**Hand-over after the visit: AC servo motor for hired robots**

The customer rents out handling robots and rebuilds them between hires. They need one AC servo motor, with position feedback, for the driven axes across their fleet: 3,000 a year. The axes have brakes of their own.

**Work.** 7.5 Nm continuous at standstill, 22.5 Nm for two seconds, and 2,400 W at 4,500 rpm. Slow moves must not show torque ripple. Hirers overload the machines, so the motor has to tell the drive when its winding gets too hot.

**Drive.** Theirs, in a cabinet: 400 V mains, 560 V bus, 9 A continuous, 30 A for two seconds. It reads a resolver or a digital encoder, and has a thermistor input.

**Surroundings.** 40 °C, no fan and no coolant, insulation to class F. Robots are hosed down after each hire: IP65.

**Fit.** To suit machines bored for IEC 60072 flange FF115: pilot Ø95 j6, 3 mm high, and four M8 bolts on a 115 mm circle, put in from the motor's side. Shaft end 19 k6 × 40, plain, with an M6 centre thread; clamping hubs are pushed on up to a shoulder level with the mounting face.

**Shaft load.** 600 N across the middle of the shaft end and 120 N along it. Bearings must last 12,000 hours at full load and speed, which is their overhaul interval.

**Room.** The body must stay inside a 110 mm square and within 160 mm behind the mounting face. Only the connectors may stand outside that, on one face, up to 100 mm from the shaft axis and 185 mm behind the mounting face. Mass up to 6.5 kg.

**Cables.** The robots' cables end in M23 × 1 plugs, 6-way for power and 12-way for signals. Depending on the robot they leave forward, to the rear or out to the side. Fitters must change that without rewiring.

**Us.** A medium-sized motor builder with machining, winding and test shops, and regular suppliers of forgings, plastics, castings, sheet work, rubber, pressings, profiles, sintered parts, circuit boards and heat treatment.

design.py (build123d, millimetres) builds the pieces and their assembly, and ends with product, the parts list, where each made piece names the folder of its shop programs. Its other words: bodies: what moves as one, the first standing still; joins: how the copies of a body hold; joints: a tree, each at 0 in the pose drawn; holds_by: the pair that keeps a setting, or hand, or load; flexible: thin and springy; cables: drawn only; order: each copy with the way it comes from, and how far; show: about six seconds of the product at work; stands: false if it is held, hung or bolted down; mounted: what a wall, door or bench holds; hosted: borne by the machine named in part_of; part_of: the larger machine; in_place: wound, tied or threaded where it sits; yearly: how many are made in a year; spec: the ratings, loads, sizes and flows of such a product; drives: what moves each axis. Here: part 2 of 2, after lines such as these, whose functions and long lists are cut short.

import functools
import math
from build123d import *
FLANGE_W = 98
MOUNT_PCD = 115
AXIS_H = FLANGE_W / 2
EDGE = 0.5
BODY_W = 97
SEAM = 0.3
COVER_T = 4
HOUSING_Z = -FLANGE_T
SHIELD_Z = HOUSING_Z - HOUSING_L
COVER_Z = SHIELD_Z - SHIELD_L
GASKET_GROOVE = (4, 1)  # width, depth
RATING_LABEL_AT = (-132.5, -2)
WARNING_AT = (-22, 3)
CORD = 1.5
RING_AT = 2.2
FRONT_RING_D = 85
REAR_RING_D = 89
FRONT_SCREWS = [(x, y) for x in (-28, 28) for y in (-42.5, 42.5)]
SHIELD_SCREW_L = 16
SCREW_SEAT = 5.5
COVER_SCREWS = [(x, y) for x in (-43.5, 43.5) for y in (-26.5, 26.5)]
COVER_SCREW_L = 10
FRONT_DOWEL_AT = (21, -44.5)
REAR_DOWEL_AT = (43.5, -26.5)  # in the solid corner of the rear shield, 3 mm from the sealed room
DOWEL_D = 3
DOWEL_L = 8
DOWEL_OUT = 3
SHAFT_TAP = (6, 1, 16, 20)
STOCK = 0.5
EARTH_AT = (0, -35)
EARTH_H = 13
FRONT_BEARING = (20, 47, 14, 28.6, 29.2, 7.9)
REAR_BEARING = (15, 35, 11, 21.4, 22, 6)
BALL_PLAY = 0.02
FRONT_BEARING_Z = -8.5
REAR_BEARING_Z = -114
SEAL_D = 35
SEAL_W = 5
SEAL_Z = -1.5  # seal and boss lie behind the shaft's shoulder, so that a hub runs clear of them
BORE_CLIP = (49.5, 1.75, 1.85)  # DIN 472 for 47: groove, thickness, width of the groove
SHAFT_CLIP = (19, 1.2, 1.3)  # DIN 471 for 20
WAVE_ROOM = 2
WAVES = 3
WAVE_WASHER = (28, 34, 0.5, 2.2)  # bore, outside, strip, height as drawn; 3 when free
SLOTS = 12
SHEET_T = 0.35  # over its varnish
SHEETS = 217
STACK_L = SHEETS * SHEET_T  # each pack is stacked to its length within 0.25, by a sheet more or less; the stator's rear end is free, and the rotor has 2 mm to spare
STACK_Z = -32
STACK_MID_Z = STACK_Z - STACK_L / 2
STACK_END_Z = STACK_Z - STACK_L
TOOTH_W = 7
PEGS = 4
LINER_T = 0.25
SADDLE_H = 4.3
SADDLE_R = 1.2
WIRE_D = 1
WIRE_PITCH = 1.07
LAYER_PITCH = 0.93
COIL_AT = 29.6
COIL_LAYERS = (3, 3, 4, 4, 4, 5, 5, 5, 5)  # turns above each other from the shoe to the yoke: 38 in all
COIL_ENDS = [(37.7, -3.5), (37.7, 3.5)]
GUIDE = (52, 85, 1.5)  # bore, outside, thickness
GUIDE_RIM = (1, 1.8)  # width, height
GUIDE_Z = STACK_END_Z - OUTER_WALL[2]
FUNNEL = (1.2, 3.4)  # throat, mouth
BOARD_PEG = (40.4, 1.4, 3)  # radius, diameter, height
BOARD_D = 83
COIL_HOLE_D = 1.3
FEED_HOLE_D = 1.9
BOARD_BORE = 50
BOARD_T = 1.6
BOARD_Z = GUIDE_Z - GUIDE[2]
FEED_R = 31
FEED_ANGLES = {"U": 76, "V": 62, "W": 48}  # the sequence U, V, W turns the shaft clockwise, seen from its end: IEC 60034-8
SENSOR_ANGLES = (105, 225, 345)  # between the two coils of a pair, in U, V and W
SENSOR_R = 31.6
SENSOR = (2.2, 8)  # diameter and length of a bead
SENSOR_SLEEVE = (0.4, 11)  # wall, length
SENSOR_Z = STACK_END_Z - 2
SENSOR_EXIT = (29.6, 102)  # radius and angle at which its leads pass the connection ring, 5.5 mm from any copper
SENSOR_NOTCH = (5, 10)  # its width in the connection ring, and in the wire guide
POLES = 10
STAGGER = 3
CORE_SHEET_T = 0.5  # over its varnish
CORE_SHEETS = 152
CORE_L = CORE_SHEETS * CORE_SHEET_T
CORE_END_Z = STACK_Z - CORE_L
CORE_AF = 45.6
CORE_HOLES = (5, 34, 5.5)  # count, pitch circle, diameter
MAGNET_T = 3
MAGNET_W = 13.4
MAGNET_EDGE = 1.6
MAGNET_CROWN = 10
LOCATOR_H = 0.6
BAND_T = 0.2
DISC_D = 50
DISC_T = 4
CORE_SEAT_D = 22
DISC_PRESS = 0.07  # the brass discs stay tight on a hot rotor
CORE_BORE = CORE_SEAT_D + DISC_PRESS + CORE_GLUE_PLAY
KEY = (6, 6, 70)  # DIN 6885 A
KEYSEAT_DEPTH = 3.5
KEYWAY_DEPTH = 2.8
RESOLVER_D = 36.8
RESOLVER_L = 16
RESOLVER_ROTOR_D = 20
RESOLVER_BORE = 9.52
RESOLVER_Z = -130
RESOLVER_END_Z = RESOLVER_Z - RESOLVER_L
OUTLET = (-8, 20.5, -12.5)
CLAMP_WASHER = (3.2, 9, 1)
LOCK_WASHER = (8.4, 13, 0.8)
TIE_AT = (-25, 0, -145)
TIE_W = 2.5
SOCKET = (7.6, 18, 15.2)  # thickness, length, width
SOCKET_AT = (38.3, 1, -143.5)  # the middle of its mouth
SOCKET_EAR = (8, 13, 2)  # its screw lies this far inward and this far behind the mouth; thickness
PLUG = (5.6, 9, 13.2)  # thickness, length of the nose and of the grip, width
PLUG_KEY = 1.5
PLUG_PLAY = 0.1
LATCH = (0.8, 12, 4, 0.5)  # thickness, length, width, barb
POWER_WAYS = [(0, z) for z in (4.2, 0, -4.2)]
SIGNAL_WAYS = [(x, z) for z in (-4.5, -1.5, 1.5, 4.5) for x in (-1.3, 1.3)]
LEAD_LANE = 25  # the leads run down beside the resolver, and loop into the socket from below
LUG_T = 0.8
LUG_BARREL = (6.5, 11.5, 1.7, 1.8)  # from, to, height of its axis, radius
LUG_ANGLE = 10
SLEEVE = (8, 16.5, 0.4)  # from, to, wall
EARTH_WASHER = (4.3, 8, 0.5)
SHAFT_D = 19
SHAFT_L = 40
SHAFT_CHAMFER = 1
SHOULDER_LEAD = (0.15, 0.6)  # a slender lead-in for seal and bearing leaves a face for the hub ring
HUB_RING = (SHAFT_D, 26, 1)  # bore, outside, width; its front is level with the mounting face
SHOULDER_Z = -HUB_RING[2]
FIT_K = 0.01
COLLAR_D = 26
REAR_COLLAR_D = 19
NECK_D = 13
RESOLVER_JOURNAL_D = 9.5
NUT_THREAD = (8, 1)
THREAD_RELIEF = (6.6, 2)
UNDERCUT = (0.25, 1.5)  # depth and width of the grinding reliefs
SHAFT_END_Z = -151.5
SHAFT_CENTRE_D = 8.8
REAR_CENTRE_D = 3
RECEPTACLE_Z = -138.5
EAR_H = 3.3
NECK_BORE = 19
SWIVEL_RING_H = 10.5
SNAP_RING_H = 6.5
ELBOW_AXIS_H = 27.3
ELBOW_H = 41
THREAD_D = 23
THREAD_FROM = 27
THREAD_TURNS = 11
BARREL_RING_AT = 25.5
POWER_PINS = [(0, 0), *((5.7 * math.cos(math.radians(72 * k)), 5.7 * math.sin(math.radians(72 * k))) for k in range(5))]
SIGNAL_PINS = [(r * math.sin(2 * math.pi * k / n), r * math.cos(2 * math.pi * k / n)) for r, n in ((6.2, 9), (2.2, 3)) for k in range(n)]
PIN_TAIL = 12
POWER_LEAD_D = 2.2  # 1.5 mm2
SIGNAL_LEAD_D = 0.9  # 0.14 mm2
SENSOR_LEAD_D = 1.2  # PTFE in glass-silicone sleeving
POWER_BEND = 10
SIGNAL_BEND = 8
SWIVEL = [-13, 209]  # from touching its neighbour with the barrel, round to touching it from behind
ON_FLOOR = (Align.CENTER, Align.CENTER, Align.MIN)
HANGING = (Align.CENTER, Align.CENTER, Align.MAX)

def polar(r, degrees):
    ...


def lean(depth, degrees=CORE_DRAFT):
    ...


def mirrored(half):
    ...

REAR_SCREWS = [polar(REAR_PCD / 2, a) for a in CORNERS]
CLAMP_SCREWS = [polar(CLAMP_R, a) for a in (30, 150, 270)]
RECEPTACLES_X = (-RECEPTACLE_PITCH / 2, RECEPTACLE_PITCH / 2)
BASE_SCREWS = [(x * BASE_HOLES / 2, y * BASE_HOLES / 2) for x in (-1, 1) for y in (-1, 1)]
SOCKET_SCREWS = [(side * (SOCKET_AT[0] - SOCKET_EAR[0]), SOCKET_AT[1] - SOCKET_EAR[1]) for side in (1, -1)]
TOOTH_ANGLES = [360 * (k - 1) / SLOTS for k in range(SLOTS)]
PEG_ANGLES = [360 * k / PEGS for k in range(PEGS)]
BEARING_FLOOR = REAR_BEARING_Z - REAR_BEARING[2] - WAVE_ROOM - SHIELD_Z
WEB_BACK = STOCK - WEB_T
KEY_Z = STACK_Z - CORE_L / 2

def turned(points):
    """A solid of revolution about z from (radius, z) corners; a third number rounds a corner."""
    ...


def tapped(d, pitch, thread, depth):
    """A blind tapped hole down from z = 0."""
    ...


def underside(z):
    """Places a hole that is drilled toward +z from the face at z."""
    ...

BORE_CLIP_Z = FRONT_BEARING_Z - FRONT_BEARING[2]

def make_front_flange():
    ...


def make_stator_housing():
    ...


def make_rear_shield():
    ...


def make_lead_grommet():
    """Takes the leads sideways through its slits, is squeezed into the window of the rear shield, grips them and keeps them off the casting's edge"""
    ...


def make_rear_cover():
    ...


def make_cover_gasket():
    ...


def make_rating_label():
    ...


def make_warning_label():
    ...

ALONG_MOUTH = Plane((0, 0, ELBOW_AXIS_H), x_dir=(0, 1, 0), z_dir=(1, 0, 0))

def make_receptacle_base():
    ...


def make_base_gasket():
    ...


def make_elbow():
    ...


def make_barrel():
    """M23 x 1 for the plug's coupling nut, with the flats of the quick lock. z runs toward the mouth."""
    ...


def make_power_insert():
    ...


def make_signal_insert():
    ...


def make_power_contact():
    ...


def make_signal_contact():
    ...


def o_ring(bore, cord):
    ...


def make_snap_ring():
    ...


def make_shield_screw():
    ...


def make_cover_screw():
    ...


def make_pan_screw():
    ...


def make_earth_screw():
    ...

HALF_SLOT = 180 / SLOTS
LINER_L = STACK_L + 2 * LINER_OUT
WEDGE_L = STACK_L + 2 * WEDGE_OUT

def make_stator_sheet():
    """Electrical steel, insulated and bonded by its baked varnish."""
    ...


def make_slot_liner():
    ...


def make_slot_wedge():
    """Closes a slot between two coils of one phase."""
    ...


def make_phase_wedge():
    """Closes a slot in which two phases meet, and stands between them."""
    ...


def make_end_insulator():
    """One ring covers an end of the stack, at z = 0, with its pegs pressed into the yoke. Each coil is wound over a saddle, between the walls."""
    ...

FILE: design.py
def make_coil():
    """38 turns of 1.0 mm wire round a tooth, drawn as their outline, with both ends led to the connection ring. z = 0 is the middle of the stack."""
    r, side = WIRE_PITCH / 2, TOOTH_W / 2 + LINER_T
    crowns = [(COIL_AT + (k + 0.5) * WIRE_PITCH, side + r + (n - 1) * LAYER_PITCH) for k, n in enumerate(COIL_LAYERS)]
    end = COIL_AT + len(COIL_LAYERS) * WIRE_PITCH
    with BuildPart() as coil:
        with BuildSketch() as section:
            with BuildLine():
                Polyline((end, crowns[-1][1] + 0.2), (end, side + 0.3), (end - 0.3, side), (COIL_AT + 0.3, side), (COIL_AT, side + 0.3), (COIL_AT, crowns[0][1] + 0.2))
                for (u, v), (_, before) in zip(crowns, [crowns[0], *crowns]):
                    if v > before:
                        Line((u - r, before + 0.2), (u - r, v + 0.2))
                    ThreePointArc((u - r, v + 0.2), (u, v + r), (u + r, v + 0.2))
            make_face()
        with BuildSketch(Plane.YZ.offset(COIL_AT), mode=Mode.PRIVATE) as former:
            RectangleRounded(2 * side, STACK_L + 2 * SADDLE_H, SADDLE_R)
        sweep(section.sketch, path=former.sketch.face().outer_wire())
        with Locations(*[(u, v, -STACK_L / 2 - SADDLE_H - 2) for u, v in COIL_ENDS]):
            Cylinder(WIRE_D / 2, STACK_END_Z - BOARD_Z - SADDLE_H - 2 + BOARD_T + 0.8, align=HANGING)
    return coil.part


def on_tooth(k, u, v):
    point = Vector(u, v).rotate(Axis.Z, TOOTH_ANGLES[k])
    return (point.X, point.Y)


# The wire guide and the connection ring lie face down on the rear insulator, so their x runs the other way
COIL_PADS = [[(-x, y) for x, y in (on_tooth(k, *end) for end in COIL_ENDS)] for k in range(SLOTS)]
FEED_PADS = {phase: polar(FEED_R, 180 - angle) for phase, angle in FEED_ANGLES.items()}
PEG_PLAY = 0.2


def sensor_notch(width):
    """Open toward the bore, so that the sensor's leads are laid in."""
    with BuildSketch() as notch:
        with Locations(Location(polar(SENSOR_EXIT[0] + 1.5, 180 - SENSOR_EXIT[1]), 180 - SENSOR_EXIT[1])):
            RectangleRounded(10, width, 1, align=(Align.MAX, Align.CENTER))
    return notch.sketch


def make_wire_guide():
    """Lies between the end turns and the connection ring. Its funnels gather the 24 wire ends, and its rim keeps the sensor's leads off the rotor."""
    (bore, outside, thickness), (rim_w, rim_h), (throat, mouth) = GUIDE, GUIDE_RIM, FUNNEL
    with BuildPart() as guide:
        add(turned([(bore / 2, -rim_h), (bore / 2 + rim_w, -rim_h), (bore / 2 + rim_w, 0, 0.4), (outside / 2, 0), (outside / 2, thickness), (bore / 2, thickness)]))
        extrude(sensor_notch(SENSOR_NOTCH[1]), amount=thickness + rim_h, both=True, mode=Mode.SUBTRACT)
        with Locations(*[underside(0)(*pad) for pads in COIL_PADS for pad in pads]):
            CounterSinkHole(throat / 2, mouth / 2, counter_sink_angle=90)
        with Locations(*[polar(BOARD_PEG[0], a) for a in PEG_ANGLES]):
            Hole((BOARD_PEG[1] + PEG_PLAY) / 2)
        with Locations(*FEED_PADS.values()):
            Hole(FEED_HOLE_D)
    return guide.part


def make_connection_ring():
    with BuildPart() as board:
        with BuildSketch():
            Circle(BOARD_D / 2)
            Circle(BOARD_BORE / 2, mode=Mode.SUBTRACT)
            with PolarLocations(BOARD_PEG[0] + 5, PEGS):
                SlotCenterToCenter(10, BOARD_PEG[1] + PEG_PLAY, mode=Mode.SUBTRACT)
            add(sensor_notch(SENSOR_NOTCH[0]), mode=Mode.SUBTRACT)
            with Locations(*[pad for pads in COIL_PADS for pad in pads]):
                Circle(COIL_HOLE_D / 2, mode=Mode.SUBTRACT)
            with Locations(*FEED_PADS.values()):
                Circle(FEED_HOLE_D / 2, mode=Mode.SUBTRACT)
        extrude(amount=BOARD_T)
    return board.part


def make_winding_sensor():
    """One of the three beads. z = 0 is the open end of its sleeve."""
    return turned([(0, 2), (SENSOR[0] / 2, 2), (SENSOR[0] / 2, 2 + SENSOR[1], 0.8), (0, 2 + SENSOR[1])])


def make_sensor_sleeve():
    """Two layers, shrunk over the bead and closed at the tip: reinforced insulation between the winding and the signal circuit."""
    (wall, length), r, tip = SENSOR_SLEEVE, SENSOR[0] / 2, 2 + SENSOR[1]
    return turned([(r, 0), (r + wall, 0), (r + wall, length, 1.2), (0, length), (0, tip), (r, tip, 0.8)])


# Rotor

POLE_ANGLES = [90 + STAGGER / 2 + 360 * k / POLES for k in range(POLES)]
POLE = [(CORE_AF / 2 + LOCATOR_H, -MAGNET_W / 2 - 0.05), (CORE_AF / 2, -MAGNET_W / 2 - 0.05), (CORE_AF / 2, MAGNET_W / 2 + 0.05), (CORE_AF / 2 + LOCATOR_H, MAGNET_W / 2 + 0.05)]
CORE_OUTLINE = [tuple(Vector(p).rotate(Axis.Z, a))[:2] for a in POLE_ANGLES for p in POLE]
CORE_HOLE_AT = [polar(CORE_HOLES[1] / 2, a) for a in POLE_ANGLES[1::2]]
KEYWAY = (KEY[0] + 0.05, CORE_SEAT_D / 2 + KEYWAY_DEPTH)
MAGNET_R = CORE_AF / 2 + MAGNET_T
MAGNET_L = CORE_L / 2 - 0.2


def make_rotor_sheet():
    """The keyway lies half the stagger off a pole, so the second pack, turned over, stands 3 degrees from the first."""
    with BuildPart() as sheet:
        with BuildSketch():
            Polygon(*CORE_OUTLINE, align=None)
            Circle(CORE_BORE / 2, mode=Mode.SUBTRACT)
            RectangleRounded(*KEYWAY, 0.25, align=(Align.CENTER, Align.MIN), mode=Mode.SUBTRACT)
            with Locations(*CORE_HOLE_AT):
                Circle(CORE_HOLES[2] / 2, mode=Mode.SUBTRACT)
        extrude(amount=CORE_SHEET_T)
    return sheet.part


def make_magnet():
    """Thinned toward its edges, which lessens the cogging. It is bought magnetised through its thickness, with north or with south outward."""
    foot = CORE_AF / 2
    with BuildPart() as magnet:
        with BuildSketch(Plane.XY.offset(0.1)):
            Polygon(*mirrored([(foot, -MAGNET_W / 2), (foot + MAGNET_EDGE, -MAGNET_W / 2), (MAGNET_R, -MAGNET_CROWN / 2 + 0.5)]), align=None)
            Circle(MAGNET_R, mode=Mode.INTERSECT)
        extrude(amount=MAGNET_L)
    return magnet.part


def ring(bore, outside, width, edge=0.0):
    with BuildPart() as part:
        with BuildSketch():
            Circle(outside / 2)
            Circle(bore / 2, mode=Mode.SUBTRACT)
        extrude(amount=width)
        if edge:
            chamfer(part.edges().filter_by(GeomType.CIRCLE), edge)
    return part.part


def make_rotor_band():
    return ring(2 * MAGNET_R, 2 * (MAGNET_R + BAND_T), CORE_L)


def make_balancing_disc():
    """Shrunk on at 250 C. It is drilled in its face on the balancing machine, as each rotor needs; drawn without these holes"""
    return ring(CORE_SEAT_D, DISC_D, DISC_T, EDGE)


# The shaft's steps from the front: diameter, and the station where each ends
SHAFT_STEPS = [
    (SHAFT_D + FIT_K, SHOULDER_Z),
    (FRONT_BEARING[0] + FIT_K, BORE_CLIP_Z),
    (COLLAR_D, STACK_Z + DISC_T),
    (CORE_SEAT_D + DISC_PRESS, CORE_END_Z - DISC_T),
    (REAR_COLLAR_D, REAR_BEARING_Z),
    (REAR_BEARING[0] + FIT_K, REAR_BEARING_Z - REAR_BEARING[2] - 1),
    (NECK_D, RESOLVER_Z),
    (RESOLVER_JOURNAL_D, RESOLVER_END_Z + THREAD_RELIEF[1]),
    (NUT_THREAD[0], SHAFT_END_Z)]
# Its grooves: diameter, front and rear wall
SHAFT_GROOVES = [
    (SHAFT_D - 2 * UNDERCUT[0], SHOULDER_Z / 2, SHOULDER_Z),  # half the hub ring's width, so that the shaft centres the ring
    (SHAFT_CLIP[0], FRONT_BEARING_Z + SHAFT_CLIP[2], FRONT_BEARING_Z),
    (FRONT_BEARING[0] - 2 * UNDERCUT[0], BORE_CLIP_Z + UNDERCUT[1], BORE_CLIP_Z),
    (CORE_SEAT_D - 2 * UNDERCUT[0], STACK_Z + DISC_T, STACK_Z + DISC_T - UNDERCUT[1]),
    (REAR_BEARING[0] - 2 * UNDERCUT[0], REAR_BEARING_Z, REAR_BEARING_Z - UNDERCUT[1]),
    (RESOLVER_JOURNAL_D - 2 * UNDERCUT[0], RESOLVER_Z, RESOLVER_Z - UNDERCUT[1]),
    (THREAD_RELIEF[0], RESOLVER_END_Z + THREAD_RELIEF[1], RESOLVER_END_Z)]


def shaft_outline():
    """(radius, z) corners from the output end to the resolver's, with a lead-in on every step."""
    corners = [(SHAFT_STEPS[0][0] / 2 - SHAFT_CHAMFER, SHAFT_L), (SHAFT_STEPS[0][0] / 2, SHAFT_L - SHAFT_CHAMFER)]
    for (d, z), (after, _) in zip(SHAFT_STEPS, SHAFT_STEPS[1:]):
        if after > d:
            down, along = SHOULDER_LEAD if z == SHOULDER_Z else (SEAM, SEAM)
            corners += [(d / 2, z), (after / 2 - down, z), (after / 2, z - along)]
        else:
            corners += [(d / 2, z + SEAM), (d / 2 - SEAM, z), (after / 2, z)]
    return [*corners, (NUT_THREAD[0] / 2, SHAFT_END_Z + 0.6), (NUT_THREAD[0] / 2 - 0.6, SHAFT_END_Z)]


def make_shaft():
    with BuildPart() as shaft:
        add(turned([(0, SHAFT_L), *shaft_outline(), (0, SHAFT_END_Z)]))
        for d, front, rear in SHAFT_GROOVES:
            add(turned([(d / 2, front), (COLLAR_D, front), (COLLAR_D, rear), (d / 2, rear)]), mode=Mode.SUBTRACT)
        with Locations((0, 0, SHAFT_L)):
            add(tapped(*SHAFT_TAP), mode=Mode.SUBTRACT)
            Cone(0, SHAFT_CENTRE_D / 2, SHAFT_CENTRE_D / 2 / lean(1, 30), align=HANGING, mode=Mode.SUBTRACT)
        with Locations((0, 0, SHAFT_END_Z)):
            Cone(REAR_CENTRE_D / 2, 0, REAR_CENTRE_D / 2 / lean(1, 30), align=ON_FLOOR, mode=Mode.SUBTRACT)
        with BuildSketch(Plane((0, CORE_SEAT_D / 2 - KEYSEAT_DEPTH, KEY_Z), x_dir=(0, 0, 1), z_dir=(0, 1, 0))):
            SlotOverall(KEY[2], KEY[0])
        extrude(amount=KEY[1], mode=Mode.SUBTRACT)
    return shaft.part


def make_hub_ring():
    """Gives hubs a broad face before the shaft's narrow shoulder. Its bore edges stay sharp."""
    return ring(*HUB_RING)


def make_key():
    with BuildPart() as key:
        with BuildSketch(Plane((0, 0, 0), x_dir=(0, 0, 1), z_dir=(0, 1, 0))):
            SlotOverall(KEY[2], KEY[0])
        extrude(amount=KEY[1])
        chamfer(key.edges().group_by(Axis.Y)[0] + key.edges().group_by(Axis.Y)[-1], 0.3)
    return key.part


# Bearings, seals, resolver and small parts: bought


def inner_ring(bearing):
    bore, outside, width, shoulder, _, ball = bearing
    with BuildPart() as part:
        add(ring(bore, shoulder, width))
        with Locations((0, 0, width / 2)):
            Torus((bore + outside) / 4, ball / 2 + BALL_PLAY, mode=Mode.SUBTRACT)
    return part.part


def outer_ring(bearing):
    """With its seals and the row of balls, which runs in the inner ring's raceway."""
    bore, outside, width, _, seal_bore, ball = bearing
    with BuildPart() as part:
        add(ring(seal_bore, outside, width, 0.3))
        with Locations((0, 0, width / 2)):
            Torus((bore + outside) / 4, ball / 2)
    return part.part


def make_shaft_circlip():
    r = SHAFT_CLIP[0] / 2
    with BuildPart() as clip:
        with BuildSketch():
            with Locations((0, -0.5)):
                Circle(r + 2.1)
            with Locations((-2.6, r + 1.7), (2.6, r + 1.7)):
                Circle(2)
                Circle(1, mode=Mode.SUBTRACT)
            Circle(r, mode=Mode.SUBTRACT)
            Rectangle(1.6, 2 * r, align=(Align.CENTER, Align.MIN), mode=Mode.SUBTRACT)
        extrude(amount=-SHAFT_CLIP[1])
    return clip.part


def make_bore_circlip():
    r = BORE_CLIP[0] / 2
    with BuildPart() as clip:
        with BuildSketch():
            Circle(r)
            with Locations((0, 0.9)):
                Circle(r - 3.5, mode=Mode.SUBTRACT)
            with Locations((-7, r - 4.6), (7, r - 4.6)):
                Circle(2.8)
                Circle(1.25, mode=Mode.SUBTRACT)
            Rectangle(9, 2 * r, align=(Align.CENTER, Align.MIN), mode=Mode.SUBTRACT)
        extrude(amount=-BORE_CLIP[1])
    return clip.part


def make_wave_washer():
    bore, outside, strip, height = WAVE_WASHER
    steps = 8 * WAVES
    with BuildPart() as washer:
        # Each half is lofted through the strip's section as it rises and falls
        for half in (0, steps // 2):
            for k in range(half, half + steps // 2 + 1):
                angle = 360 * k / steps
                rise = (height - strip) / 2 * math.cos(math.radians(WAVES * angle))
                with BuildSketch(Plane((*polar((bore + outside) / 4, angle), rise), x_dir=polar(1, angle), z_dir=polar(1, angle + 90))):
                    Rectangle((outside - bore) / 2, strip)
            loft()
    return washer.part


def make_shaft_seal():
    """DIN 3760 A, with its lip outward, against water and a gearbox's oil, and its back on the flange's stop."""
    r, lip = SEAL_D / 2 + 0.1, FRONT_BEARING[0] / 2 - 0.15
    back = 1.8 - SEAL_W
    return turned([(lip + 1.5, -SEAL_W), (r - EDGE, -SEAL_W), (r, EDGE - SEAL_W), (r, 0), (r - 2, 0), (r - 2, back),
                   (lip + 3, back), (lip + 2.6, -1), (lip + 1, -1), (lip, -1.8), (lip, -2.2)])


def make_resolver_stator():
    r, bore = RESOLVER_D / 2, RESOLVER_ROTOR_D / 2 + 0.3
    with BuildPart() as stator:
        add(turned([(bore, -2), (r - 4, -2), (r - 4, 0), (r - EDGE, 0), (r, -EDGE), (r, -RESOLVER_L), (r - 3, -RESOLVER_L), (r - 3, 1.5 - RESOLVER_L), (bore, 1.5 - RESOLVER_L)]))
        with BuildSketch(Plane.XY.offset(OUTLET[2] - 2)):
            with Locations(OUTLET[:2]):
                Rectangle(9, 9, align=(Align.CENTER, Align.MAX))
            Circle(r - 1, mode=Mode.SUBTRACT)
        extrude(amount=4)
    return stator.part


def make_resolver_rotor():
    r, bore, hub = RESOLVER_ROTOR_D / 2, RESOLVER_BORE / 2, NECK_D / 2
    return turned([(bore, 0), (hub, 0), (hub, -1.5), (r, -1.5), (r, -7), (r - 2, -7), (r - 2, -9), (r, -9),
                   (r, 1.5 - RESOLVER_L), (hub, 1.5 - RESOLVER_L), (hub, -RESOLVER_L), (bore, -RESOLVER_L)])


def make_resolver_nut():
    with BuildPart() as nut:
        with BuildSketch():
            RegularPolygon(6.5, 6, major_radius=False)
        extrude(amount=4)
        add(turned([(4, 0), (6.5, 0), (7.6, 0.85), (7.6, 3.15), (6.5, 4), (4, 4)]), mode=Mode.INTERSECT)
    return nut.part


def make_earth_lug():
    """A ring lug for M4 and 1.5 mm2, with its crimp barrel along x."""
    with BuildPart() as lug:
        with BuildSketch():
            Circle(4)
            Rectangle(8, 3.2, align=(Align.MIN, Align.CENTER))
            Circle(2.15, mode=Mode.SUBTRACT)
        extrude(amount=LUG_T)
        with BuildSketch(Plane.YZ.offset(LUG_BARREL[0])):
            with Locations((0, LUG_BARREL[2])):
                Circle(LUG_BARREL[3])
        extrude(amount=LUG_BARREL[1] - LUG_BARREL[0])
    return lug.part


def make_earth_sleeve():
    """Shrunk over the lug's barrel and the lead, so that the crimp isn't bent. z runs along the lead."""
    (start, end, wall), step, barrel, lead = SLEEVE, LUG_BARREL[1], LUG_BARREL[3], POWER_LEAD_D / 2
    inside = [(barrel, start), (barrel, step), (lead, step + 1.5), (lead, end)]
    return turned([*inside, *[(r + wall, z) for r, z in reversed(inside)]])


def make_lead_tie():
    """Drawn tight round the resolver's six leads. z runs along them."""
    bundle = 1.5 * SIGNAL_LEAD_D
    with BuildPart() as tie:
        with BuildSketch():
            Circle(bundle + 1)
            Rectangle(bundle + 3.5, 3.5, align=(Align.MIN, Align.CENTER))
            Circle(bundle + 0.05, mode=Mode.SUBTRACT)
        extrude(amount=TIE_W)
    return tie.part


def plug_section(play=0.0):
    """Two corners are cut off, so that the plug goes in one way only."""
    x, y = PLUG[0] / 2 + play, PLUG[2] / 2 + play
    with BuildSketch() as section:
        Polygon(*mirrored([(-x, -y), (x - PLUG_KEY, -y), (x, PLUG_KEY - y)]), align=None)
    return section.sketch


def socket(ways, lead_d):
    """Its mouth is at y = 0 and looks along +y; the ear and the catch for the plug's latch are toward -x."""
    (thickness, length, width), (ear_x, ear_y, ear_t) = SOCKET, SOCKET_EAR
    with BuildPart() as part:
        Box(thickness, length, width, align=(Align.CENTER, Align.MAX, Align.CENTER))
        with BuildSketch(Plane.XZ):
            add(plug_section(PLUG_PLAY))
        extrude(amount=PLUG[1], mode=Mode.SUBTRACT)
        with BuildSketch():
            with Locations((-ear_x, -ear_y)):
                Circle(3.2)
                Rectangle(ear_x - thickness / 2, 6.4, align=(Align.MIN, Align.CENTER))
                Circle(1.6, mode=Mode.SUBTRACT)
        extrude(amount=ear_t / 2, both=True)
        with BuildSketch():
            Polygon((-thickness / 2, -1), (-thickness / 2 - LATCH[3], -3), (-thickness / 2, -3), align=None)
        extrude(amount=LATCH[2] / 2, both=True)
        with BuildSketch(Plane.XZ.offset(length)):
            with Locations(*ways):
                Circle(lead_d / 2)
        extrude(amount=-1, mode=Mode.SUBTRACT)
    return part.part


def plug(ways, lead_d):
    """As it sits in its socket. The crimp contacts inside both aren't drawn"""
    (arm_t, arm_l, arm_w, barb), wall, grip = LATCH, -SOCKET[0] / 2, PLUG[1]
    arm, hook = wall - barb - PLUG_PLAY, -3 - PLUG_PLAY
    with BuildPart() as part:
        with BuildSketch(Plane.XZ):
            add(plug_section())
        extrude(amount=grip, both=True)
        chamfer(part.edges().group_by(Axis.Y)[0], EDGE)
        with BuildSketch():
            Polygon((0, hook + arm_l), (arm - arm_t, hook + arm_l), (arm - arm_t, hook - 1.5), (arm, hook - 1.5), (wall - 0.02, hook - 0.5), (wall - 0.02, hook), (arm, hook),
                    (arm, hook + arm_l - 1.5), (0, hook + arm_l - 1.5), align=None)
        extrude(amount=arm_w / 2, both=True)
        with BuildSketch(Plane.XZ.offset(-grip)):
            with Locations(*ways):
                Circle(lead_d / 2)
        extrude(amount=1, mode=Mode.SUBTRACT)
    return part.part


def straight_pin(d, length):
    return turned([(0, 0), (0.4 * d, 0), (d / 2, 0.1 * d), (d / 2, length - 0.1 * d), (0.4 * d, length), (0, length)])


# Places

MOTOR = Plane((0, 0, AXIS_H), x_dir=(0, 1, 0), z_dir=(1, 0, 0)).location
OVER = Rot(0, 180, 0)
SEAT_Z = AXIS_H + BODY_W / 2
SIGNAL, POWER = SEATS = [Pos(RECEPTACLE_Z, y, SEAT_Z) for y in RECEPTACLES_X]
MOUTHS = [seat * ALONG_MOUTH.location for seat in SEATS]
PACKS = [MOTOR * Pos(0, 0, KEY_Z), MOTOR * Pos(0, 0, KEY_Z) * OVER]
LUG_Z = SHIELD_Z - EARTH_H
LUG = MOTOR * Pos(*EARTH_AT, LUG_Z) * Rot(0, 0, LUG_ANGLE) * Rot(180, 0, 0)
POWER_SOCKET, SIGNAL_SOCKET = MOTOR * Pos(*SOCKET_AT), MOTOR * Pos(-SOCKET_AT[0], *SOCKET_AT[1:]) * OVER
TIE = MOTOR * Location(TIE_AT, (-90, 0, 0))


def at(z, xy=(0, 0)):
    return MOTOR * Pos(*xy, z)


if __name__ == "__main__":
    stator_sheet, rotor_sheet, liner, insulator, coil, magnet = make_stator_sheet(), make_rotor_sheet(), make_slot_liner(), make_end_insulator(), make_coil(), make_magnet()
    base, base_gasket, elbow, barrel, snap_ring = make_receptacle_base(), make_base_gasket(), make_elbow(), make_barrel(), make_snap_ring()
    shield_screw, cover_screw, pan_screw, dowel, disc = make_shield_screw(), make_cover_screw(), make_pan_screw(), straight_pin(DOWEL_D, DOWEL_L), make_balancing_disc()
    power_contact, signal_contact = make_power_contact(), make_signal_contact()
    slot_wedge, phase_wedge, sensor, sensor_sleeve = make_slot_wedge(), make_phase_wedge(), make_winding_sensor(), make_sensor_sleeve()
    assembly = Compound(children=[
        at(HOUSING_Z) * make_stator_housing(),  # Stator housing-1
        MOTOR * make_front_flange(),  # Front flange-1
        at(SHIELD_Z) * make_rear_shield(),  # Rear shield-1
        at(SHIELD_Z + STOCK) * make_lead_grommet(),  # Lead grommet-1
        at(COVER_Z) * make_rear_cover(),  # Rear cover-1
        at(COVER_Z - GASKET_GROOVE[1]) * make_cover_gasket(),  # Cover gasket-1
        at(HOUSING_Z - RING_AT) * o_ring(FRONT_RING_D, CORD),  # Front O-ring-1
        at(SHIELD_Z + RING_AT) * o_ring(REAR_RING_D, CORD),  # Rear O-ring-1
        *[at(z, xy) * dowel for z, xy in ((HOUSING_Z + DOWEL_OUT - DOWEL_L, FRONT_DOWEL_AT), (SHIELD_Z - DOWEL_OUT, REAR_DOWEL_AT))],  # Dowel
        *[at(HOUSING_Z + SCREW_SEAT, xy) * shield_screw for xy in FRONT_SCREWS],  # Shield screw
        *[at(SHIELD_Z - SCREW_SEAT, xy) * OVER * shield_screw for xy in REAR_SCREWS],  # Shield screw
        *[at(COVER_Z - COVER_T, xy) * OVER * cover_screw for xy in COVER_SCREWS],  # Cover screw
        *[at(STACK_Z - k * SHEET_T) * stator_sheet for k in range(SHEETS)],  # Stator sheet
        *[at(STACK_MID_Z) * Rot(0, 0, a + HALF_SLOT) * liner for a in TOOTH_ANGLES],  # Slot liner
        *[place * insulator for place in (at(STACK_Z), at(STACK_END_Z) * OVER)],  # End insulator
        *[at(STACK_MID_Z) * Rot(0, 0, a) * coil for a in TOOTH_ANGLES],  # Coil
        *[at(STACK_MID_Z) * Rot(0, 0, a + HALF_SLOT) * slot_wedge for a in TOOTH_ANGLES[::2]],  # Slot wedge
        *[at(STACK_MID_Z) * Rot(0, 0, a + HALF_SLOT) * phase_wedge for a in TOOTH_ANGLES[1::2]],  # Phase wedge
        *[at(SENSOR_Z, polar(SENSOR_R, a)) * sensor for a in SENSOR_ANGLES],  # Winding sensor
        *[at(SENSOR_Z, polar(SENSOR_R, a)) * sensor_sleeve for a in SENSOR_ANGLES],  # Sensor sleeve
        at(GUIDE_Z) * OVER * make_wire_guide(),  # Wire guide-1
        at(BOARD_Z) * OVER * make_connection_ring(),  # Connection ring-1
        MOTOR * make_shaft(),  # Shaft-1
        at(SHOULDER_Z) * make_hub_ring(),  # Hub ring-1
        at(KEY_Z, (0, CORE_SEAT_D / 2 - KEYSEAT_DEPTH)) * make_key(),  # Key-1
        *[at(z) * disc for z in (STACK_Z, CORE_END_Z - DISC_T)],  # Balancing disc
        *[PACKS[0] * Pos(0, 0, k * CORE_SHEET_T) * rotor_sheet for k in reversed(range(CORE_SHEETS // 2))],  # Rotor sheet
        *[PACKS[1] * Pos(0, 0, k * CORE_SHEET_T) * rotor_sheet for k in range(CORE_SHEETS // 2)],  # Rotor sheet
        *[pack * Rot(0, 0, a) * magnet for pack in PACKS for a in POLE_ANGLES[::2]],  # Magnet
        *[pack * Rot(0, 0, a) * magnet for pack in PACKS for a in POLE_ANGLES[1::2]],  # South magnet
        at(CORE_END_Z) * make_rotor_band(),  # Rotor band-1
        at(FRONT_BEARING_Z) * OVER * inner_ring(FRONT_BEARING),  # Front inner ring-1
        at(FRONT_BEARING_Z) * OVER * outer_ring(FRONT_BEARING),  # Front outer ring-1
        at(REAR_BEARING_Z) * OVER * inner_ring(REAR_BEARING),  # Rear inner ring-1
        at(REAR_BEARING_Z) * OVER * outer_ring(REAR_BEARING),  # Rear outer ring-1
        at(BORE_CLIP_Z - 0.05) * make_bore_circlip(),  # Bore circlip-1
        at(FRONT_BEARING_Z + SHAFT_CLIP[1] + 0.05) * make_shaft_circlip(),  # Shaft circlip-1
        at(SHIELD_Z + BEARING_FLOOR + WAVE_ROOM / 2) * make_wave_washer(),  # Wave washer-1
        at(SEAL_Z) * make_shaft_seal(),  # Shaft seal-1
        at(RESOLVER_Z) * make_resolver_stator(),  # Resolver stator-1
        at(RESOLVER_Z) * make_resolver_rotor(),  # Resolver rotor-1
        at(RESOLVER_END_Z) * OVER * ring(*LOCK_WASHER),  # Resolver washer-1

        at(RESOLVER_END_Z - LOCK_WASHER[2]) * OVER * make_resolver_nut(),  # Resolver nut-1
        TIE * make_lead_tie(),  # Lead tie-1
        *[at(RESOLVER_END_Z, xy) * OVER * ring(*CLAMP_WASHER) for xy in CLAMP_SCREWS],  # Clamp washer
        *[at(RESOLVER_END_Z - CLAMP_WASHER[2], xy) * OVER * pan_screw for xy in CLAMP_SCREWS],  # Clamp screw
        POWER_SOCKET * socket(POWER_WAYS, POWER_LEAD_D),  # Power socket-1
        POWER_SOCKET * plug(POWER_WAYS, POWER_LEAD_D),  # Power plug-1
        SIGNAL_SOCKET * socket(SIGNAL_WAYS, SIGNAL_LEAD_D),  # Signal socket-1
        SIGNAL_SOCKET * plug(SIGNAL_WAYS, SIGNAL_LEAD_D),  # Signal plug-1
        *[at(SOCKET_AT[2] - SOCKET_EAR[2] / 2, xy) * OVER * pan_screw for xy in SOCKET_SCREWS],  # Socket screw
        LUG * make_earth_lug(),  # Earth lug-1
        LUG * Location((0, 0, LUG_BARREL[2]), (0, 90, 0)) * make_earth_sleeve(),  # Earth sleeve-1
        at(LUG_Z - LUG_T, EARTH_AT) * OVER * ring(*EARTH_WASHER),  # Earth washer-1
        at(LUG_Z - LUG_T - EARTH_WASHER[2], EARTH_AT) * OVER * make_earth_screw(),  # Earth screw-1
        *[seat * base_gasket for seat in SEATS],  # Base gasket
        *[seat * base for seat in SEATS],  # Receptacle base
        *[seat * Pos(*xy, EAR_H) * pan_screw for seat in SEATS for xy in BASE_SCREWS],  # Base screw
        *[seat * elbow for seat in SEATS],  # Elbow
        *[seat * Pos(0, 0, SWIVEL_RING_H) * o_ring(NECK_BORE - 1.6, 1) for seat in SEATS],  # Swivel ring
        *[seat * Pos(0, 0, SNAP_RING_H) * snap_ring for seat in SEATS],  # Snap ring
        *[mouth * barrel for mouth in MOUTHS],  # Barrel
        *[mouth * Pos(0, 0, BARREL_RING_AT) * o_ring(THREAD_D - 1.3, CORD) for mouth in MOUTHS],  # Barrel ring
        MOUTHS[0] * make_signal_insert(),  # Signal insert-1
        MOUTHS[1] * make_power_insert(),  # Power insert-1
        *[MOUTHS[0] * Pos(*xy) * signal_contact for xy in SIGNAL_PINS],  # Signal contact
        *[MOUTHS[1] * Pos(*xy) * power_contact for xy in POWER_PINS],  # Power contact
        Location((RATING_LABEL_AT[0], -BODY_W / 2, AXIS_H + RATING_LABEL_AT[1]), (90, 0, 0)) * make_rating_label(),  # Rating label-1
        Pos(*WARNING_AT, SEAT_Z) * make_warning_label(),  # Warning label-1
    ])


# Leads

FRONT, BACK, UP = [1, 0, 0], [-1, 0, 0], [0, 0, 1]


def spot(place, *point):
    return list((place * Pos(*point)).position)


def into_elbow(seat, body, neck, pin, bend):
    """A lead's way up through the shield's hole and the swivel, and round the elbow to the tail of its contact."""
    (x, y), height = neck, ELBOW_AXIS_H + pin[1]
    return [["frame", spot(seat, x, y, -5), UP], [body, spot(seat, x, y, height - bend), UP], [body, spot(seat, PIN_TAIL, pin[0], height), FRONT]]


def passing(x, y, z, heading=None):
    """A point of a lead in the casing. It heads so many degrees from +x across the axis, or else toward the cover."""
    return ["frame", spot(MOTOR, x, y, z), BACK if heading is None else [0, *polar(1, heading)]]


def in_socket(place, way, y):
    return list((MOTOR.inverse() * place * Pos(way[0], y, way[1])).position)


def into_socket(place, way, lane):
    """Down its lane beside the resolver, and in a loop up into the back of the socket."""
    x, y, z = in_socket(place, way, -SOCKET[1])
    lane = math.copysign(lane, x)
    return [passing(lane, y, z, -90), passing((x + lane) / 2, y - abs(x - lane) / 2, z, 0 if x > 0 else 180), passing(x, y, z, 90)]


def out_of_plug(place, way):
    """Up out of the plug, and slantwise along the room's corner; the bow leaves slack for the swivel."""
    x, y, z = in_socket(place, way, PLUG[1])
    side = math.copysign(1, x)
    return [passing(x, y, z, 90), passing(x - side * 4, y + 8, z, 90 + side * 50)]


def phase_lead(phase, k):
    x, y = polar(FEED_R, FEED_ANGLES[phase])
    z = SOCKET_AT[2] + POWER_WAYS[k][1]
    return [passing(x, y, BOARD_Z - BOARD_T), passing(x, y, SHIELD_Z + WEB_BACK), passing(LEAD_LANE, 11, z, -90), *into_socket(POWER_SOCKET, POWER_WAYS[k], LEAD_LANE)]


def power_lead(k, neck, pin):
    return [*out_of_plug(POWER_SOCKET, POWER_WAYS[k]), *into_elbow(POWER, "power elbow", neck, POWER_PINS[pin], POWER_BEND)]


def earth_lead(neck, pin):
    """The longest lead of its receptacle; it runs under the cover, past the socket's screw."""
    straight = [["frame", spot(LUG, x, 0, LUG_BARREL[2]), [0, *polar(1, LUG_ANGLE)]] for x in (LUG_BARREL[1], SLEEVE[1])]
    x, z = SOCKET_SCREWS[0][0], COVER_Z + POWER_LEAD_D
    return [*straight, passing(x - 2, -21, z, 70), passing(x, 10, z, 90), passing(20, 28, z, 115), *into_elbow(POWER, "power elbow", neck, POWER_PINS[pin], POWER_BEND)]


def signal_lead(k, pin):
    y, z = SIGNAL_PINS[pin]
    return [*out_of_plug(SIGNAL_SOCKET, SIGNAL_WAYS[k]), *into_elbow(SIGNAL, "signal elbow", (-0.7 * z, 0.7 * y), (y, z), SIGNAL_BEND)]


def resolver_lead(k):
    """Its bow lets the resolver be turned for the commutation angle."""
    x, z = OUTLET[0] + 2.5 * (k // 2 - 1), RESOLVER_Z + OUTLET[2] + (k % 2 - 0.5) * 2
    tied = [["frame", spot(TIE, *polar(SIGNAL_LEAD_D, 60 * k), along), [0, 0, -1]] for along in (TIE_W, 0)]
    bow = [passing(x, OUTLET[1], z, 90), passing(OUTLET[0] - 7, OUTLET[1] + x - OUTLET[0] + 6, z, 190)]
    return [*bow, passing(-LEAD_LANE, 12, z, -90), *tied, *into_socket(SIGNAL_SOCKET, SIGNAL_WAYS[k + 2], LEAD_LANE + SIGNAL_WAYS[k][0] / 2)]


def at_bead(angle, side, way):
    return ["frame", spot(MOTOR, *polar(SENSOR_R + 0.2, angle + side), SENSOR_Z + 2), way]


def from_bead(start, end):
    """A sensor's lead from its bead, on along the rear end turns under the wire guide, until it is near the angle end."""
    steps = [start + 10 + (end - start - 20) * k / 3 for k in range(4)]
    return [at_bead(start, 1, BACK), *[passing(*polar(SENSOR_R - 0.8, a), GUIDE_Z + 0.8, a + 90) for a in steps]]


def sensor_link(start, end):
    return [*from_bead(start, end), at_bead(end, -1, FRONT)]


def sensor_lead(k):
    """The first leaves the first bead; the second comes round from the last."""
    (r, angle), side = SENSOR_EXIT, 1 - 2 * k
    start = from_bead(SENSOR_ANGLES[-1], angle + 360) if k else [at_bead(SENSOR_ANGLES[0], -1, BACK)]
    through = [passing(*polar(r, angle + side * math.degrees(SENSOR_LEAD_D / 2 / r)), z) for z in (BOARD_Z - BOARD_T, SHIELD_Z + WEB_BACK)]
    lane, z = LEAD_LANE - side * SENSOR_LEAD_D / 2, SOCKET_AT[2] - SIGNAL_WAYS[k][1]
    return [*start, *through, passing(-lane, 13, z, -90), *into_socket(SIGNAL_SOCKET, SIGNAL_WAYS[1 - k], lane)]


def copies(name, first, last=None):
    return [f"{name}-{k}" for k in (range(1, first + 1) if last is None else range(first, last + 1))]


def put(names, way, travel):
    return {"put": [names] if isinstance(names, str) else names, "from": way, "travel": travel}


def elbow_parts(k):
    return [f"{name}-{k}" for name in ("Elbow", "Barrel", "Barrel ring", "Swivel ring", "Snap ring")]


STATOR_SHEETS, ROTOR_SHEETS, COILS = copies("Stator sheet", SHEETS), copies("Rotor sheet", CORE_SHEETS), copies("Coil", SLOTS)
# North and south take turns round each pack, and like poles lie in line in the two packs
MAGNETS = [name for pair in zip(copies("Magnet", POLES), copies("South magnet", POLES)) for name in pair]
WEDGES = [name for pair in zip(copies("Slot wedge", SLOTS // 2), copies("Phase wedge", SLOTS // 2)) for name in pair]
SENSORS, SENSOR_SLEEVES = copies("Winding sensor", len(SENSOR_ANGLES)), copies("Sensor sleeve", len(SENSOR_ANGLES))
SIGNAL_INSERT = ["Signal insert-1", *copies("Signal contact", len(SIGNAL_PINS))]
POWER_INSERT = ["Power insert-1", *copies("Power contact", len(POWER_PINS))]
ELBOW_UNIT = "M23 x 1 angled swivel receptacle, snap-in shell IP67"
SIGNAL_UNIT = "M23 signal insert with 12 male crimp contacts 1 mm, 160 V 7 A"
POWER_UNIT = "M23 power insert with 6 male crimp contacts 2 mm, 630 V 28 A"
SENSOR_UNIT = "triple PTC winding thermistor 150 C, DIN 44082, with reinforced insulation for 4 kV"
RESOLVER_UNIT = "frameless resolver size 15, two poles, 7 V 10 kHz"

product = {
    "name": "AC servo motor 097-0750-45-560",
    "yearly": 3000,
    "pieces": {
        "Stator housing": {"folder": "stator_housing", "material": "aluminium 6063-T6", "finish": "black paint"},
        "Front flange": {"folder": "front_flange", "material": "aluminium A380", "finish": "black paint"},
        "Rear shield": {"folder": "rear_shield", "material": "aluminium A380", "finish": "black paint"},
        "Rear cover": {"folder": "rear_cover", "material": "aluminium 5052-H32", "finish": "black paint"},
        "Cover gasket": {"folder": "cover_gasket", "material": "foam", "finish": "black rubber"},
        "Lead grommet": {"folder": "lead_grommet", "material": "silicone", "finish": "#9a3a28 rubber"},
        "Stator sheet": {"folder": "stator_sheet", "material": "electrical steel M270-35A", "finish": "steel"},
        "Slot liner": {"folder": "slot_liner", "material": "PPSU", "finish": "#e8dfc0 plastic", "flexible": True},
        "Slot wedge": {"folder": "slot_wedge", "material": "PPSU", "finish": "#c89a4a plastic"},
        "Phase wedge": {"folder": "phase_wedge", "material": "PPSU", "finish": "#c89a4a plastic"},
        "End insulator": {"folder": "end_insulator", "material": "PPS-GF40", "finish": "#d8c8a0 plastic"},
        "Wire guide": {"folder": "wire_guide", "material": "PPS-GF40", "finish": "#d8c8a0 plastic"},
        "Connection ring": {"folder": "connection_ring", "material": "FR4 grade FR5, 155 C", "finish": "green plastic"},
        "Shaft": {"folder": "shaft", "material": "steel C45", "finish": "polished steel"},
        "Hub ring": {"folder": "hub_ring", "material": "steel C45", "finish": "polished steel"},
        "Rotor sheet": {"folder": "rotor_sheet", "material": "electrical steel M400-50A", "finish": "steel"},
        "Balancing disc": {"folder": "balancing_disc", "material": "brass C360", "finish": "brass"},
        "Rating label": {"folder": "rating_label", "material": "PET", "finish": "#c8cad4 plastic", "flexible": True},
        "Warning label": {"folder": "warning_label", "material": "PET", "finish": "#e6c320 plastic", "flexible": True},
        # Each coil is wound in place from bought wire, and drawn as one body
        "Coil": {"bought": "enamelled copper wire 1.0 mm grade 2 class H, 7.4 m", "material": "copper", "finish": "copper", "grams": 51},
        "Rotor band": {"bought": "resin-impregnated glass tape 0.2 x 10", "material": "glass fibre tape", "finish": "#d9cf9a plastic", "grams": 5},
        "Magnet": {"bought": "NdFeB N45UH segment magnet 13.4 x 3 x 38, nickel-plated, north pole outward", "material": "NdFeB", "finish": "nickel", "grams": 10.1},
        "South magnet": {"bought": "NdFeB N45UH segment magnet 13.4 x 3 x 38, nickel-plated, south pole outward, marked", "material": "NdFeB", "finish": "nickel", "grams": 10.1},
        "Winding sensor": {"bought": SENSOR_UNIT, "material": "epoxy", "finish": "#2a56b0 plastic", "grams": 0.1},
        "Sensor sleeve": {"bought": SENSOR_UNIT, "material": "polyimide", "finish": "#c08030 plastic", "grams": 0.1},
        "Key": {"bought": "parallel key DIN 6885 A 6x6x70", "material": "steel C45", "finish": "steel"},
        # Both bearings are ordered with FKM seals, and with rings and grease for 150 C
        "Front inner ring": {"bought": "BEARING 6204"},
        "Front outer ring": {"bought": "BEARING 6204"},
        "Rear inner ring": {"bought": "BEARING 6202"},
        "Rear outer ring": {"bought": "BEARING 6202"},
        "Bore circlip": {"bought": "circlip DIN 472 47x1.75", "material": "spring steel", "finish": "blackened steel", "flexible": True},
        "Shaft circlip": {"bought": "circlip DIN 471 20x1.2", "material": "spring steel", "finish": "blackened steel", "flexible": True},
        "Wave washer": {"bought": "wave spring washer 28 x 34 x 0.5 for a 6202, 100 N at 2 mm", "material": "spring steel", "finish": "blackened steel", "flexible": True},
        "Shaft seal": {"bought": "shaft seal DIN 3760 A 20x35x5 FKM", "material": "rubber FKM", "finish": "#5a3222 rubber", "grams": 7},
        "Front O-ring": {"bought": f"ORING {FRONT_RING_D}x{CORD}", "material": "rubber FKM"},
        "Rear O-ring": {"bought": f"ORING {REAR_RING_D}x{CORD}", "material": "rubber FKM"},
        "Resolver stator": {"bought": RESOLVER_UNIT, "material": "steel", "finish": "steel", "grams": 62},
        "Resolver rotor": {"bought": RESOLVER_UNIT, "material": "steel", "finish": "copper", "grams": 24},
        "Resolver washer": {"bought": "ribbed safety washer 8.4 x 13 x 0.8 for M8", "material": "spring steel", "finish": "blackened steel"},
        "Resolver nut": {"bought": "ISO4035 M8x1"},
        "Lead tie": {"bought": "cable tie 2.5 x 100, heat-stabilised", "material": "PA6", "finish": "#d8d4c0 plastic", "flexible": True},
        "Clamp washer": {"bought": "heavy washer DIN 7349 for M3, 200 HV", "material": "steel", "finish": "zinc steel"},
        "Clamp screw": {"bought": "ISO7045 M3x8"},
        "Power socket": {"bought": "keyed crimp socket, 3 ways at 4.2, 600 V 16 A 150 C, with screw ear", "material": "PA6-GF30 V0", "finish": "#e4e0d0 plastic", "grams": 3},
        "Power plug": {"bought": "keyed crimp plug, 3 ways at 4.2, 600 V 16 A 150 C, with latch", "material": "PA6-GF30 V0", "finish": "#e4e0d0 plastic", "grams": 2},
        "Signal socket": {"bought": "keyed crimp socket, 8 ways, 160 V 2 A 150 C, with screw ear", "material": "PA6-GF30 V0", "finish": "black plastic", "grams": 3},
        "Signal plug": {"bought": "keyed crimp plug, 8 ways, 160 V 2 A 150 C, with latch", "material": "PA6-GF30 V0", "finish": "black plastic", "grams": 2},
        "Socket screw": {"bought": "ISO7045 M3x8"},
        "Earth lug": {"bought": "ring terminal DIN 46234 for M4 and 1.5 mm2", "material": "copper", "finish": "tin"},
        "Earth sleeve": {"bought": "heat-shrink sleeve 4.8 to 1.6, 150 C", "material": "TPE", "finish": "#8fb820 plastic"},
        "Earth washer": {"bought": "serrated lock washer DIN 6798 A for M4", "material": "spring steel", "finish": "zinc steel"},
        "Earth screw": {"bought": "ISO7045 M4x8"},
        "Dowel": {"bought": f"ISO2338 {DOWEL_D}x{DOWEL_L}"},
        "Shield screw": {"bought": f"ISO4762 M5x{SHIELD_SCREW_L}", "finish": "blackened steel"},
        "Cover screw": {"bought": f"ISO10642 M3x{COVER_SCREW_L}", "finish": "blackened steel"},
        "Base screw": {"bought": "ISO7045 M3x8", "finish": "blackened steel"},
        "Base gasket": {"bought": "flange gasket 25 x 25 for an M23 receptacle", "material": "rubber FKM", "finish": "black rubber"},
        "Receptacle base": {"bought": "swivel flange 25 x 25 for an M23 receptacle", "material": "zinc", "finish": "black paint"},
        "Elbow": {"bought": ELBOW_UNIT, "material": "zinc", "finish": "black paint"},
        "Barrel": {"bought": ELBOW_UNIT, "material": "zinc", "finish": "nickel", "hosted": True,
                   "threads": [{"male": True, "d": THREAD_D, "pitch": 1, "from": [0, 0, THREAD_FROM], "to": [0, 0, THREAD_FROM + THREAD_TURNS]}]},
        "Barrel ring": {"bought": ELBOW_UNIT, "material": "rubber FKM", "finish": "black rubber"},
        "Swivel ring": {"bought": ELBOW_UNIT, "material": "rubber FKM", "finish": "black rubber"},
        "Snap ring": {"bought": ELBOW_UNIT, "material": "stainless spring steel 301", "finish": "steel", "flexible": True},
        "Signal insert": {"bought": SIGNAL_UNIT, "material": "PBT-GF30 V0", "finish": "#8c8448 plastic"},
        "Signal contact": {"bought": SIGNAL_UNIT, "material": "brass C360", "finish": "gold"},
        "Power insert": {"bought": POWER_UNIT, "material": "PA6-GF30 V0", "finish": "#4a1a22 plastic"},
        "Power contact": {"bought": POWER_UNIT, "material": "brass C360", "finish": "gold"},
    },
    "bodies": {
        "frame": ["Stator housing-1"],
        "rotor": ["Shaft-1", "Hub ring-1", "Key-1", *copies("Balancing disc", 2), *ROTOR_SHEETS, *MAGNETS, "Rotor band-1", "Front inner ring-1",
                  "Rear inner ring-1", "Shaft circlip-1", "Resolver rotor-1", "Resolver washer-1", "Resolver nut-1"],
        "signal elbow": [*elbow_parts(1), *SIGNAL_INSERT],
        "power elbow": [*elbow_parts(2), *POWER_INSERT],
    },
    "joins": [
        # The sheets are bonded into packs by their varnish; the stator's is shrunk into the housing, the rotor's are keyed and bonded on the shaft
        *[[a, b, "glue"] for sheets in (STATOR_SHEETS, ROTOR_SHEETS) for a, b in zip(sheets, sheets[1:])],
        *[[sheet, "Stator housing-1", "press"] for sheet in STATOR_SHEETS],
        *[[sheet, "Shaft-1", "glue"] for sheet in ROTOR_SHEETS],
        ["End insulator-1", STATOR_SHEETS[0], "press"],
        ["End insulator-2", STATOR_SHEETS[-1], "press"],
        # The wound stator is trickled with class H varnish and cured, which bonds coils, insulators, liners, wedges, sensors and guide
        *[[coil, insulator, "glue"] for coil in COILS for insulator in copies("End insulator", 2)],
        *[[coil, name, "glue"] for names in (copies("Slot liner", SLOTS), WEDGES) for coil, name in zip(COILS, names)],
        *[[sleeve, COILS[TOOTH_ANGLES.index((a + HALF_SLOT) % 360)], "glue"] for sleeve, a in zip(SENSOR_SLEEVES, SENSOR_ANGLES)],
        ["Wire guide-1", "End insulator-2", "glue"],
        *[[coil, "Connection ring-1", "solder"] for coil in COILS],
        ["Power plug-1", "Power socket-1", "snap"],
        ["Signal plug-1", "Signal socket-1", "snap"],
        *[[magnet, ROTOR_SHEETS[CORE_SHEETS // 4 - 1 if k < POLES else -CORE_SHEETS // 4], "glue"] for k, magnet in enumerate(MAGNETS)],
        *[["Rotor band-1", magnet, "glue"] for magnet in MAGNETS],
        *[[name, "Shaft-1", "press"] for name in ("Balancing disc-1", "Balancing disc-2", "Front inner ring-1", "Rear inner ring-1", "Hub ring-1")],
        *[[dowel, "Stator housing-1", "press"] for dowel in copies("Dowel", 2)],
        ["Shaft seal-1", "Front flange-1", "press"],
        ["Lead grommet-1", "Rear shield-1", "press"],
        ["Earth sleeve-1", "Earth lug-1", "press"],
        # The inserts latch in their shells, and the contacts in the inserts; the latches aren't drawn
        ["Signal insert-1", "Barrel-1", "press"],
        ["Power insert-1", "Barrel-2", "press"],
        ["Cover gasket-1", "Rear cover-1", "glue"],
        ["Rating label-1", "Stator housing-1", "glue"],
        ["Warning label-1", "Stator housing-1", "glue"],
    ],
    "joints": [
        {"name": "shaft", "type": "hinge", "on": "frame", "moves": "rotor", "at": spot(MOTOR, 0, 0, FRONT_BEARING_Z), "axis": FRONT},
        {"name": "signal swivel", "type": "hinge", "on": "frame", "moves": "signal elbow", "at": spot(SIGNAL, 0, 0, SWIVEL_RING_H),
         "axis": [0, 0, -1], "range": SWIVEL, "holds_by": ["Swivel ring-1", "Receptacle base-1"]},
        {"name": "power swivel", "type": "hinge", "on": "frame", "moves": "power elbow", "at": spot(POWER, 0, 0, SWIVEL_RING_H),
         "axis": UP, "range": SWIVEL, "holds_by": ["Swivel ring-2", "Receptacle base-2"]},
    ],
    # rated is the continuous torque at standstill, as on the plate, and speed the rated speed; they are not one working point. The continuous torque falls with speed, to 5.1 Nm and 2400 W at 4500 rpm
    # Casing and mounting plate shed 1.85 W/K, and a coil lies 2.2 K/W over its tooth. Stall: 110 W of copper loss, 100 K with the shaft quite still. 4500 rpm: 51 W of copper, 89 W of iron, 20 W of friction, 96 K. Class F allows 105 K
    "drives": [{"joint": "shaft", "by": ["Coil-1", "Magnet-1"], "rated": 7.5, "peak": 22.5, "speed": 4500 * 6, "brake": False}],
    # All rails come from the servo drive in its cabinet, which is left out, through the two receptacles:
    #   U, V, W: PWM from the 560 V DC bus, 6.2 A at stall and 22 A for two seconds; power contacts 2, 4 and 5 (28 A), 1.5 mm2 leads by the power plug (16 A) to the connection ring, twelve coils in star
    #   PE: power contact 1, 1.5 mm2 lead straight to the lug on the rear shield; power contacts 3 and 6 are for the brake, which this version hasn't
    #   Resolver: 7 V 10 kHz 60 mA on R1 and R2, sine on S2 and S4, cosine on S1 and S3; six leads by the signal plug and the signal contacts to the drive's resolver input
    #   PTC: 2.5 V 1 mA; a bead in each phase, the three in series; two sleeved leads by the signal plug and the signal contacts to the drive's thermistor input, which trips it at 150 C
    #   Fuses and the current limit are the drive's
    #   Stop: the drive's safe torque off cuts U, V and W; the motor has no stop circuit of its own
    "cables": [
        *[{"d": POWER_LEAD_D, "finish": f"{colour} plastic", "through": through}
          for k, (phase, colour, neck, pin) in enumerate((("W", "red", (-1.5, -5.5), 4), ("V", "blue", (-2, -1), 3), ("U", "black", (0, 4.6), 1)))
          for through in (phase_lead(phase, k), power_lead(k, neck, pin))],
        {"d": POWER_LEAD_D, "finish": "#8fb820 plastic", "through": earth_lead((-5, 2), 0)},
        *[{"d": SIGNAL_LEAD_D, "finish": f"{colour} plastic", "through": through}
          for k, (colour, pin) in enumerate(zip(("white", "grey", "red", "black", "yellow", "blue"), (8, 11, 0, 10, 1, 2)))
          for through in (resolver_lead(k), signal_lead(k + 2, pin))],
        *[{"d": SENSOR_LEAD_D, "finish": "#c08030 plastic", "through": through}
          for through in (sensor_lead(0), sensor_link(*SENSOR_ANGLES[:2]), sensor_link(*SENSOR_ANGLES[1:]), sensor_lead(1))],
        *[{"d": SIGNAL_LEAD_D, "finish": "blue plastic", "through": signal_lead(k, pin)} for k, pin in enumerate((6, 5))],
    ],
    "order": [
        {"group": "stator", "steps": [
            {"put": STATOR_SHEETS[:1]},
            *[put(sheet, BACK, 2) for sheet in STATOR_SHEETS[1:]],
            put("End insulator-1", FRONT, 10),
            put(copies("Slot liner", SLOTS), BACK, LINER_L + 2),
            put("End insulator-2", BACK, 10),
            {"put": COILS, "in_place": "wound"},
            put(WEDGES, BACK, WEDGE_L + 8),
            put([*SENSORS, *SENSOR_SLEEVES], BACK, 25),
            put("Wire guide-1", BACK, 10),
            put("Connection ring-1", BACK, 10)]},
        *[{"group": name, "steps": [{"put": sheets[:1]}, *[put(sheet, BACK, 2) for sheet in sheets[1:]]]}
          for name, sheets in (("front pack", ROTOR_SHEETS[:CORE_SHEETS // 2]), ("rear pack", ROTOR_SHEETS[CORE_SHEETS // 2:]))],
        {"group": "rotor", "steps": [
            {"put": ["Shaft-1"]},
            put("Balancing disc-1", BACK, 127),
            put("Key-1", UP, 25),
            put("@front pack", BACK, 122),
            put("@rear pack", BACK, 86),
            put("Balancing disc-2", BACK, 45),
            *[put(magnet, [0, *polar(1, POLE_ANGLES[k] if k < POLES else 180 - POLE_ANGLES[k - POLES])], 15) for k, magnet in enumerate(MAGNETS)],
            {"put": ["Rotor band-1"], "in_place": "wound"},
            # The cured and balanced rotor stands with its output end on the anvil, and a sleeve presses the bearing on by its inner ring
            put(["Rear outer ring-1", "Rear inner ring-1"], BACK, 45)]},
        {"group": "drive end", "steps": [
            {"put": ["Front flange-1"]},
            put("Front O-ring-1", BACK, 15),
            put(["Front outer ring-1", "Front inner ring-1"], BACK, 25),
            put("Bore circlip-1", BACK, 10),
            put("@rotor", BACK, 70),  # pressed by the resolver's shoulder, while a sleeve through the empty seal seat backs the inner ring
            put("Shaft circlip-1", FRONT, 55),
            put("Shaft seal-1", FRONT, 50),
            put("Hub ring-1", FRONT, 45)]},
        {"group": "rear end", "steps": [
            {"put": ["Rear shield-1"]},
            put("Rear O-ring-1", FRONT, 15),
            put("Lead grommet-1", FRONT, 20),
            put("Wave washer-1", FRONT, 20)]},
        {"group": "lid", "steps": [{"put": ["Rear cover-1"]}, put("Cover gasket-1", FRONT, 5)]},
        {"group": "earth lead", "steps": [{"put": ["Earth lug-1"]}, put("Earth sleeve-1", [0, *polar(1, LUG_ANGLE)], 10)]},
        # Each receptacle is wired on the bench: its leads are crimped, drawn through the elbow, and latched in the insert and in the plug
        *[{"group": name, "steps": [{"put": elbow_parts(k)}, put(insert, FRONT, 35)]} for name, k, insert in (("signal receptacle", 1, SIGNAL_INSERT), ("power receptacle", 2, POWER_INSERT))],
        {"put": ["Stator housing-1"]},
        put("@stator", BACK, 112),
        put("Dowel-1", FRONT, 10),
        put("Dowel-2", BACK, 10),
        put("@rear end", BACK, 20),  # the stator's leads, with the power socket on them, go through the window first, and are laid into the grommet
        put(copies("Shield screw", 5, 8), BACK, 45),
        put("@drive end", FRONT, 147),
        put(copies("Shield screw", 4), FRONT, 35),
        put(["Resolver stator-1", "Resolver rotor-1"], BACK, 30),
        put("Resolver washer-1", BACK, 15),
        put("Resolver nut-1", BACK, 15),
        put(copies("Clamp washer", 3), BACK, 15),
        put(copies("Clamp screw", 3), BACK, 20),
        put(["Power socket-1", "Signal socket-1"], BACK, 25),
        put(copies("Socket screw", 2), BACK, 20),
        {"put": ["Lead tie-1"], "in_place": "tied"},
        put(copies("Base gasket", 2), UP, 10),
        put(copies("Receptacle base", 2), UP, 10),
        put(copies("Base screw", 8), UP, 25),
        # Plug and lug go down through the base ahead of their elbow, and are taken from the open rear
        put("@signal receptacle", UP, 20),
        put("@power receptacle", UP, 45),
        {"put": ["Power plug-1"], "path": [[0, 0, PLUG[1] + 0.5], [-25, 0, 0]]},
        {"put": ["Signal plug-1"], "path": [[0, 0, PLUG[1] + 0.5], [-25, 0, 0]]},
        put("@earth lead", BACK, 20),
        put("Earth washer-1", BACK, 20),
        put("Earth screw-1", BACK, 25),
        put("@lid", BACK, 10),
        put(copies("Cover screw", 4), BACK, 15),
        put("Rating label-1", [0, -1, 0], 10),
        put("Warning label-1", UP, 10),
    ],
    "show": [
        {"move": {"signal swivel": 90, "power swivel": 90}, "seconds": 1},
        {"move": {"shaft": 1080}, "seconds": 2},
        {"move": {"shaft": 900}, "seconds": 0.8},
        {"move": {"shaft": 0}, "seconds": 1.5},
        {"move": {"signal swivel": 0, "power swivel": 0}, "seconds": 1},
    ],
    "part_of": "driven axis of a robot or machine",
    "stands": False,
    "mounted": ["Front flange-1"],
    "spec": {
        "grams": 6100,
        "size": [SHAFT_L - COVER_Z + COVER_T, FLANGE_W, SEAT_Z + ELBOW_H],
        "mates": [["Front flange-1", f"PCD {MOUNT_PCD}"], ["Shaft-1", "M6"], ["Barrel-1", "M23x1"], ["Barrel-2", "M23x1"]],
        "volts": 400,
        "watts": 2400,
        "ip": 65,
        "loads": [
            {"on": "Shaft-1", "newtons": 600, "way": [0, 0, -1], "at": spot(MOTOR, 0, SHAFT_D / 2, SHAFT_L / 2)},
            {"on": "Shaft-1", "newtons": 120, "way": BACK, "at": spot(MOTOR, 0, 6, SHAFT_L)},
            {"joint": "shaft", "newton_metres": 22.5},
        ],
    },
}
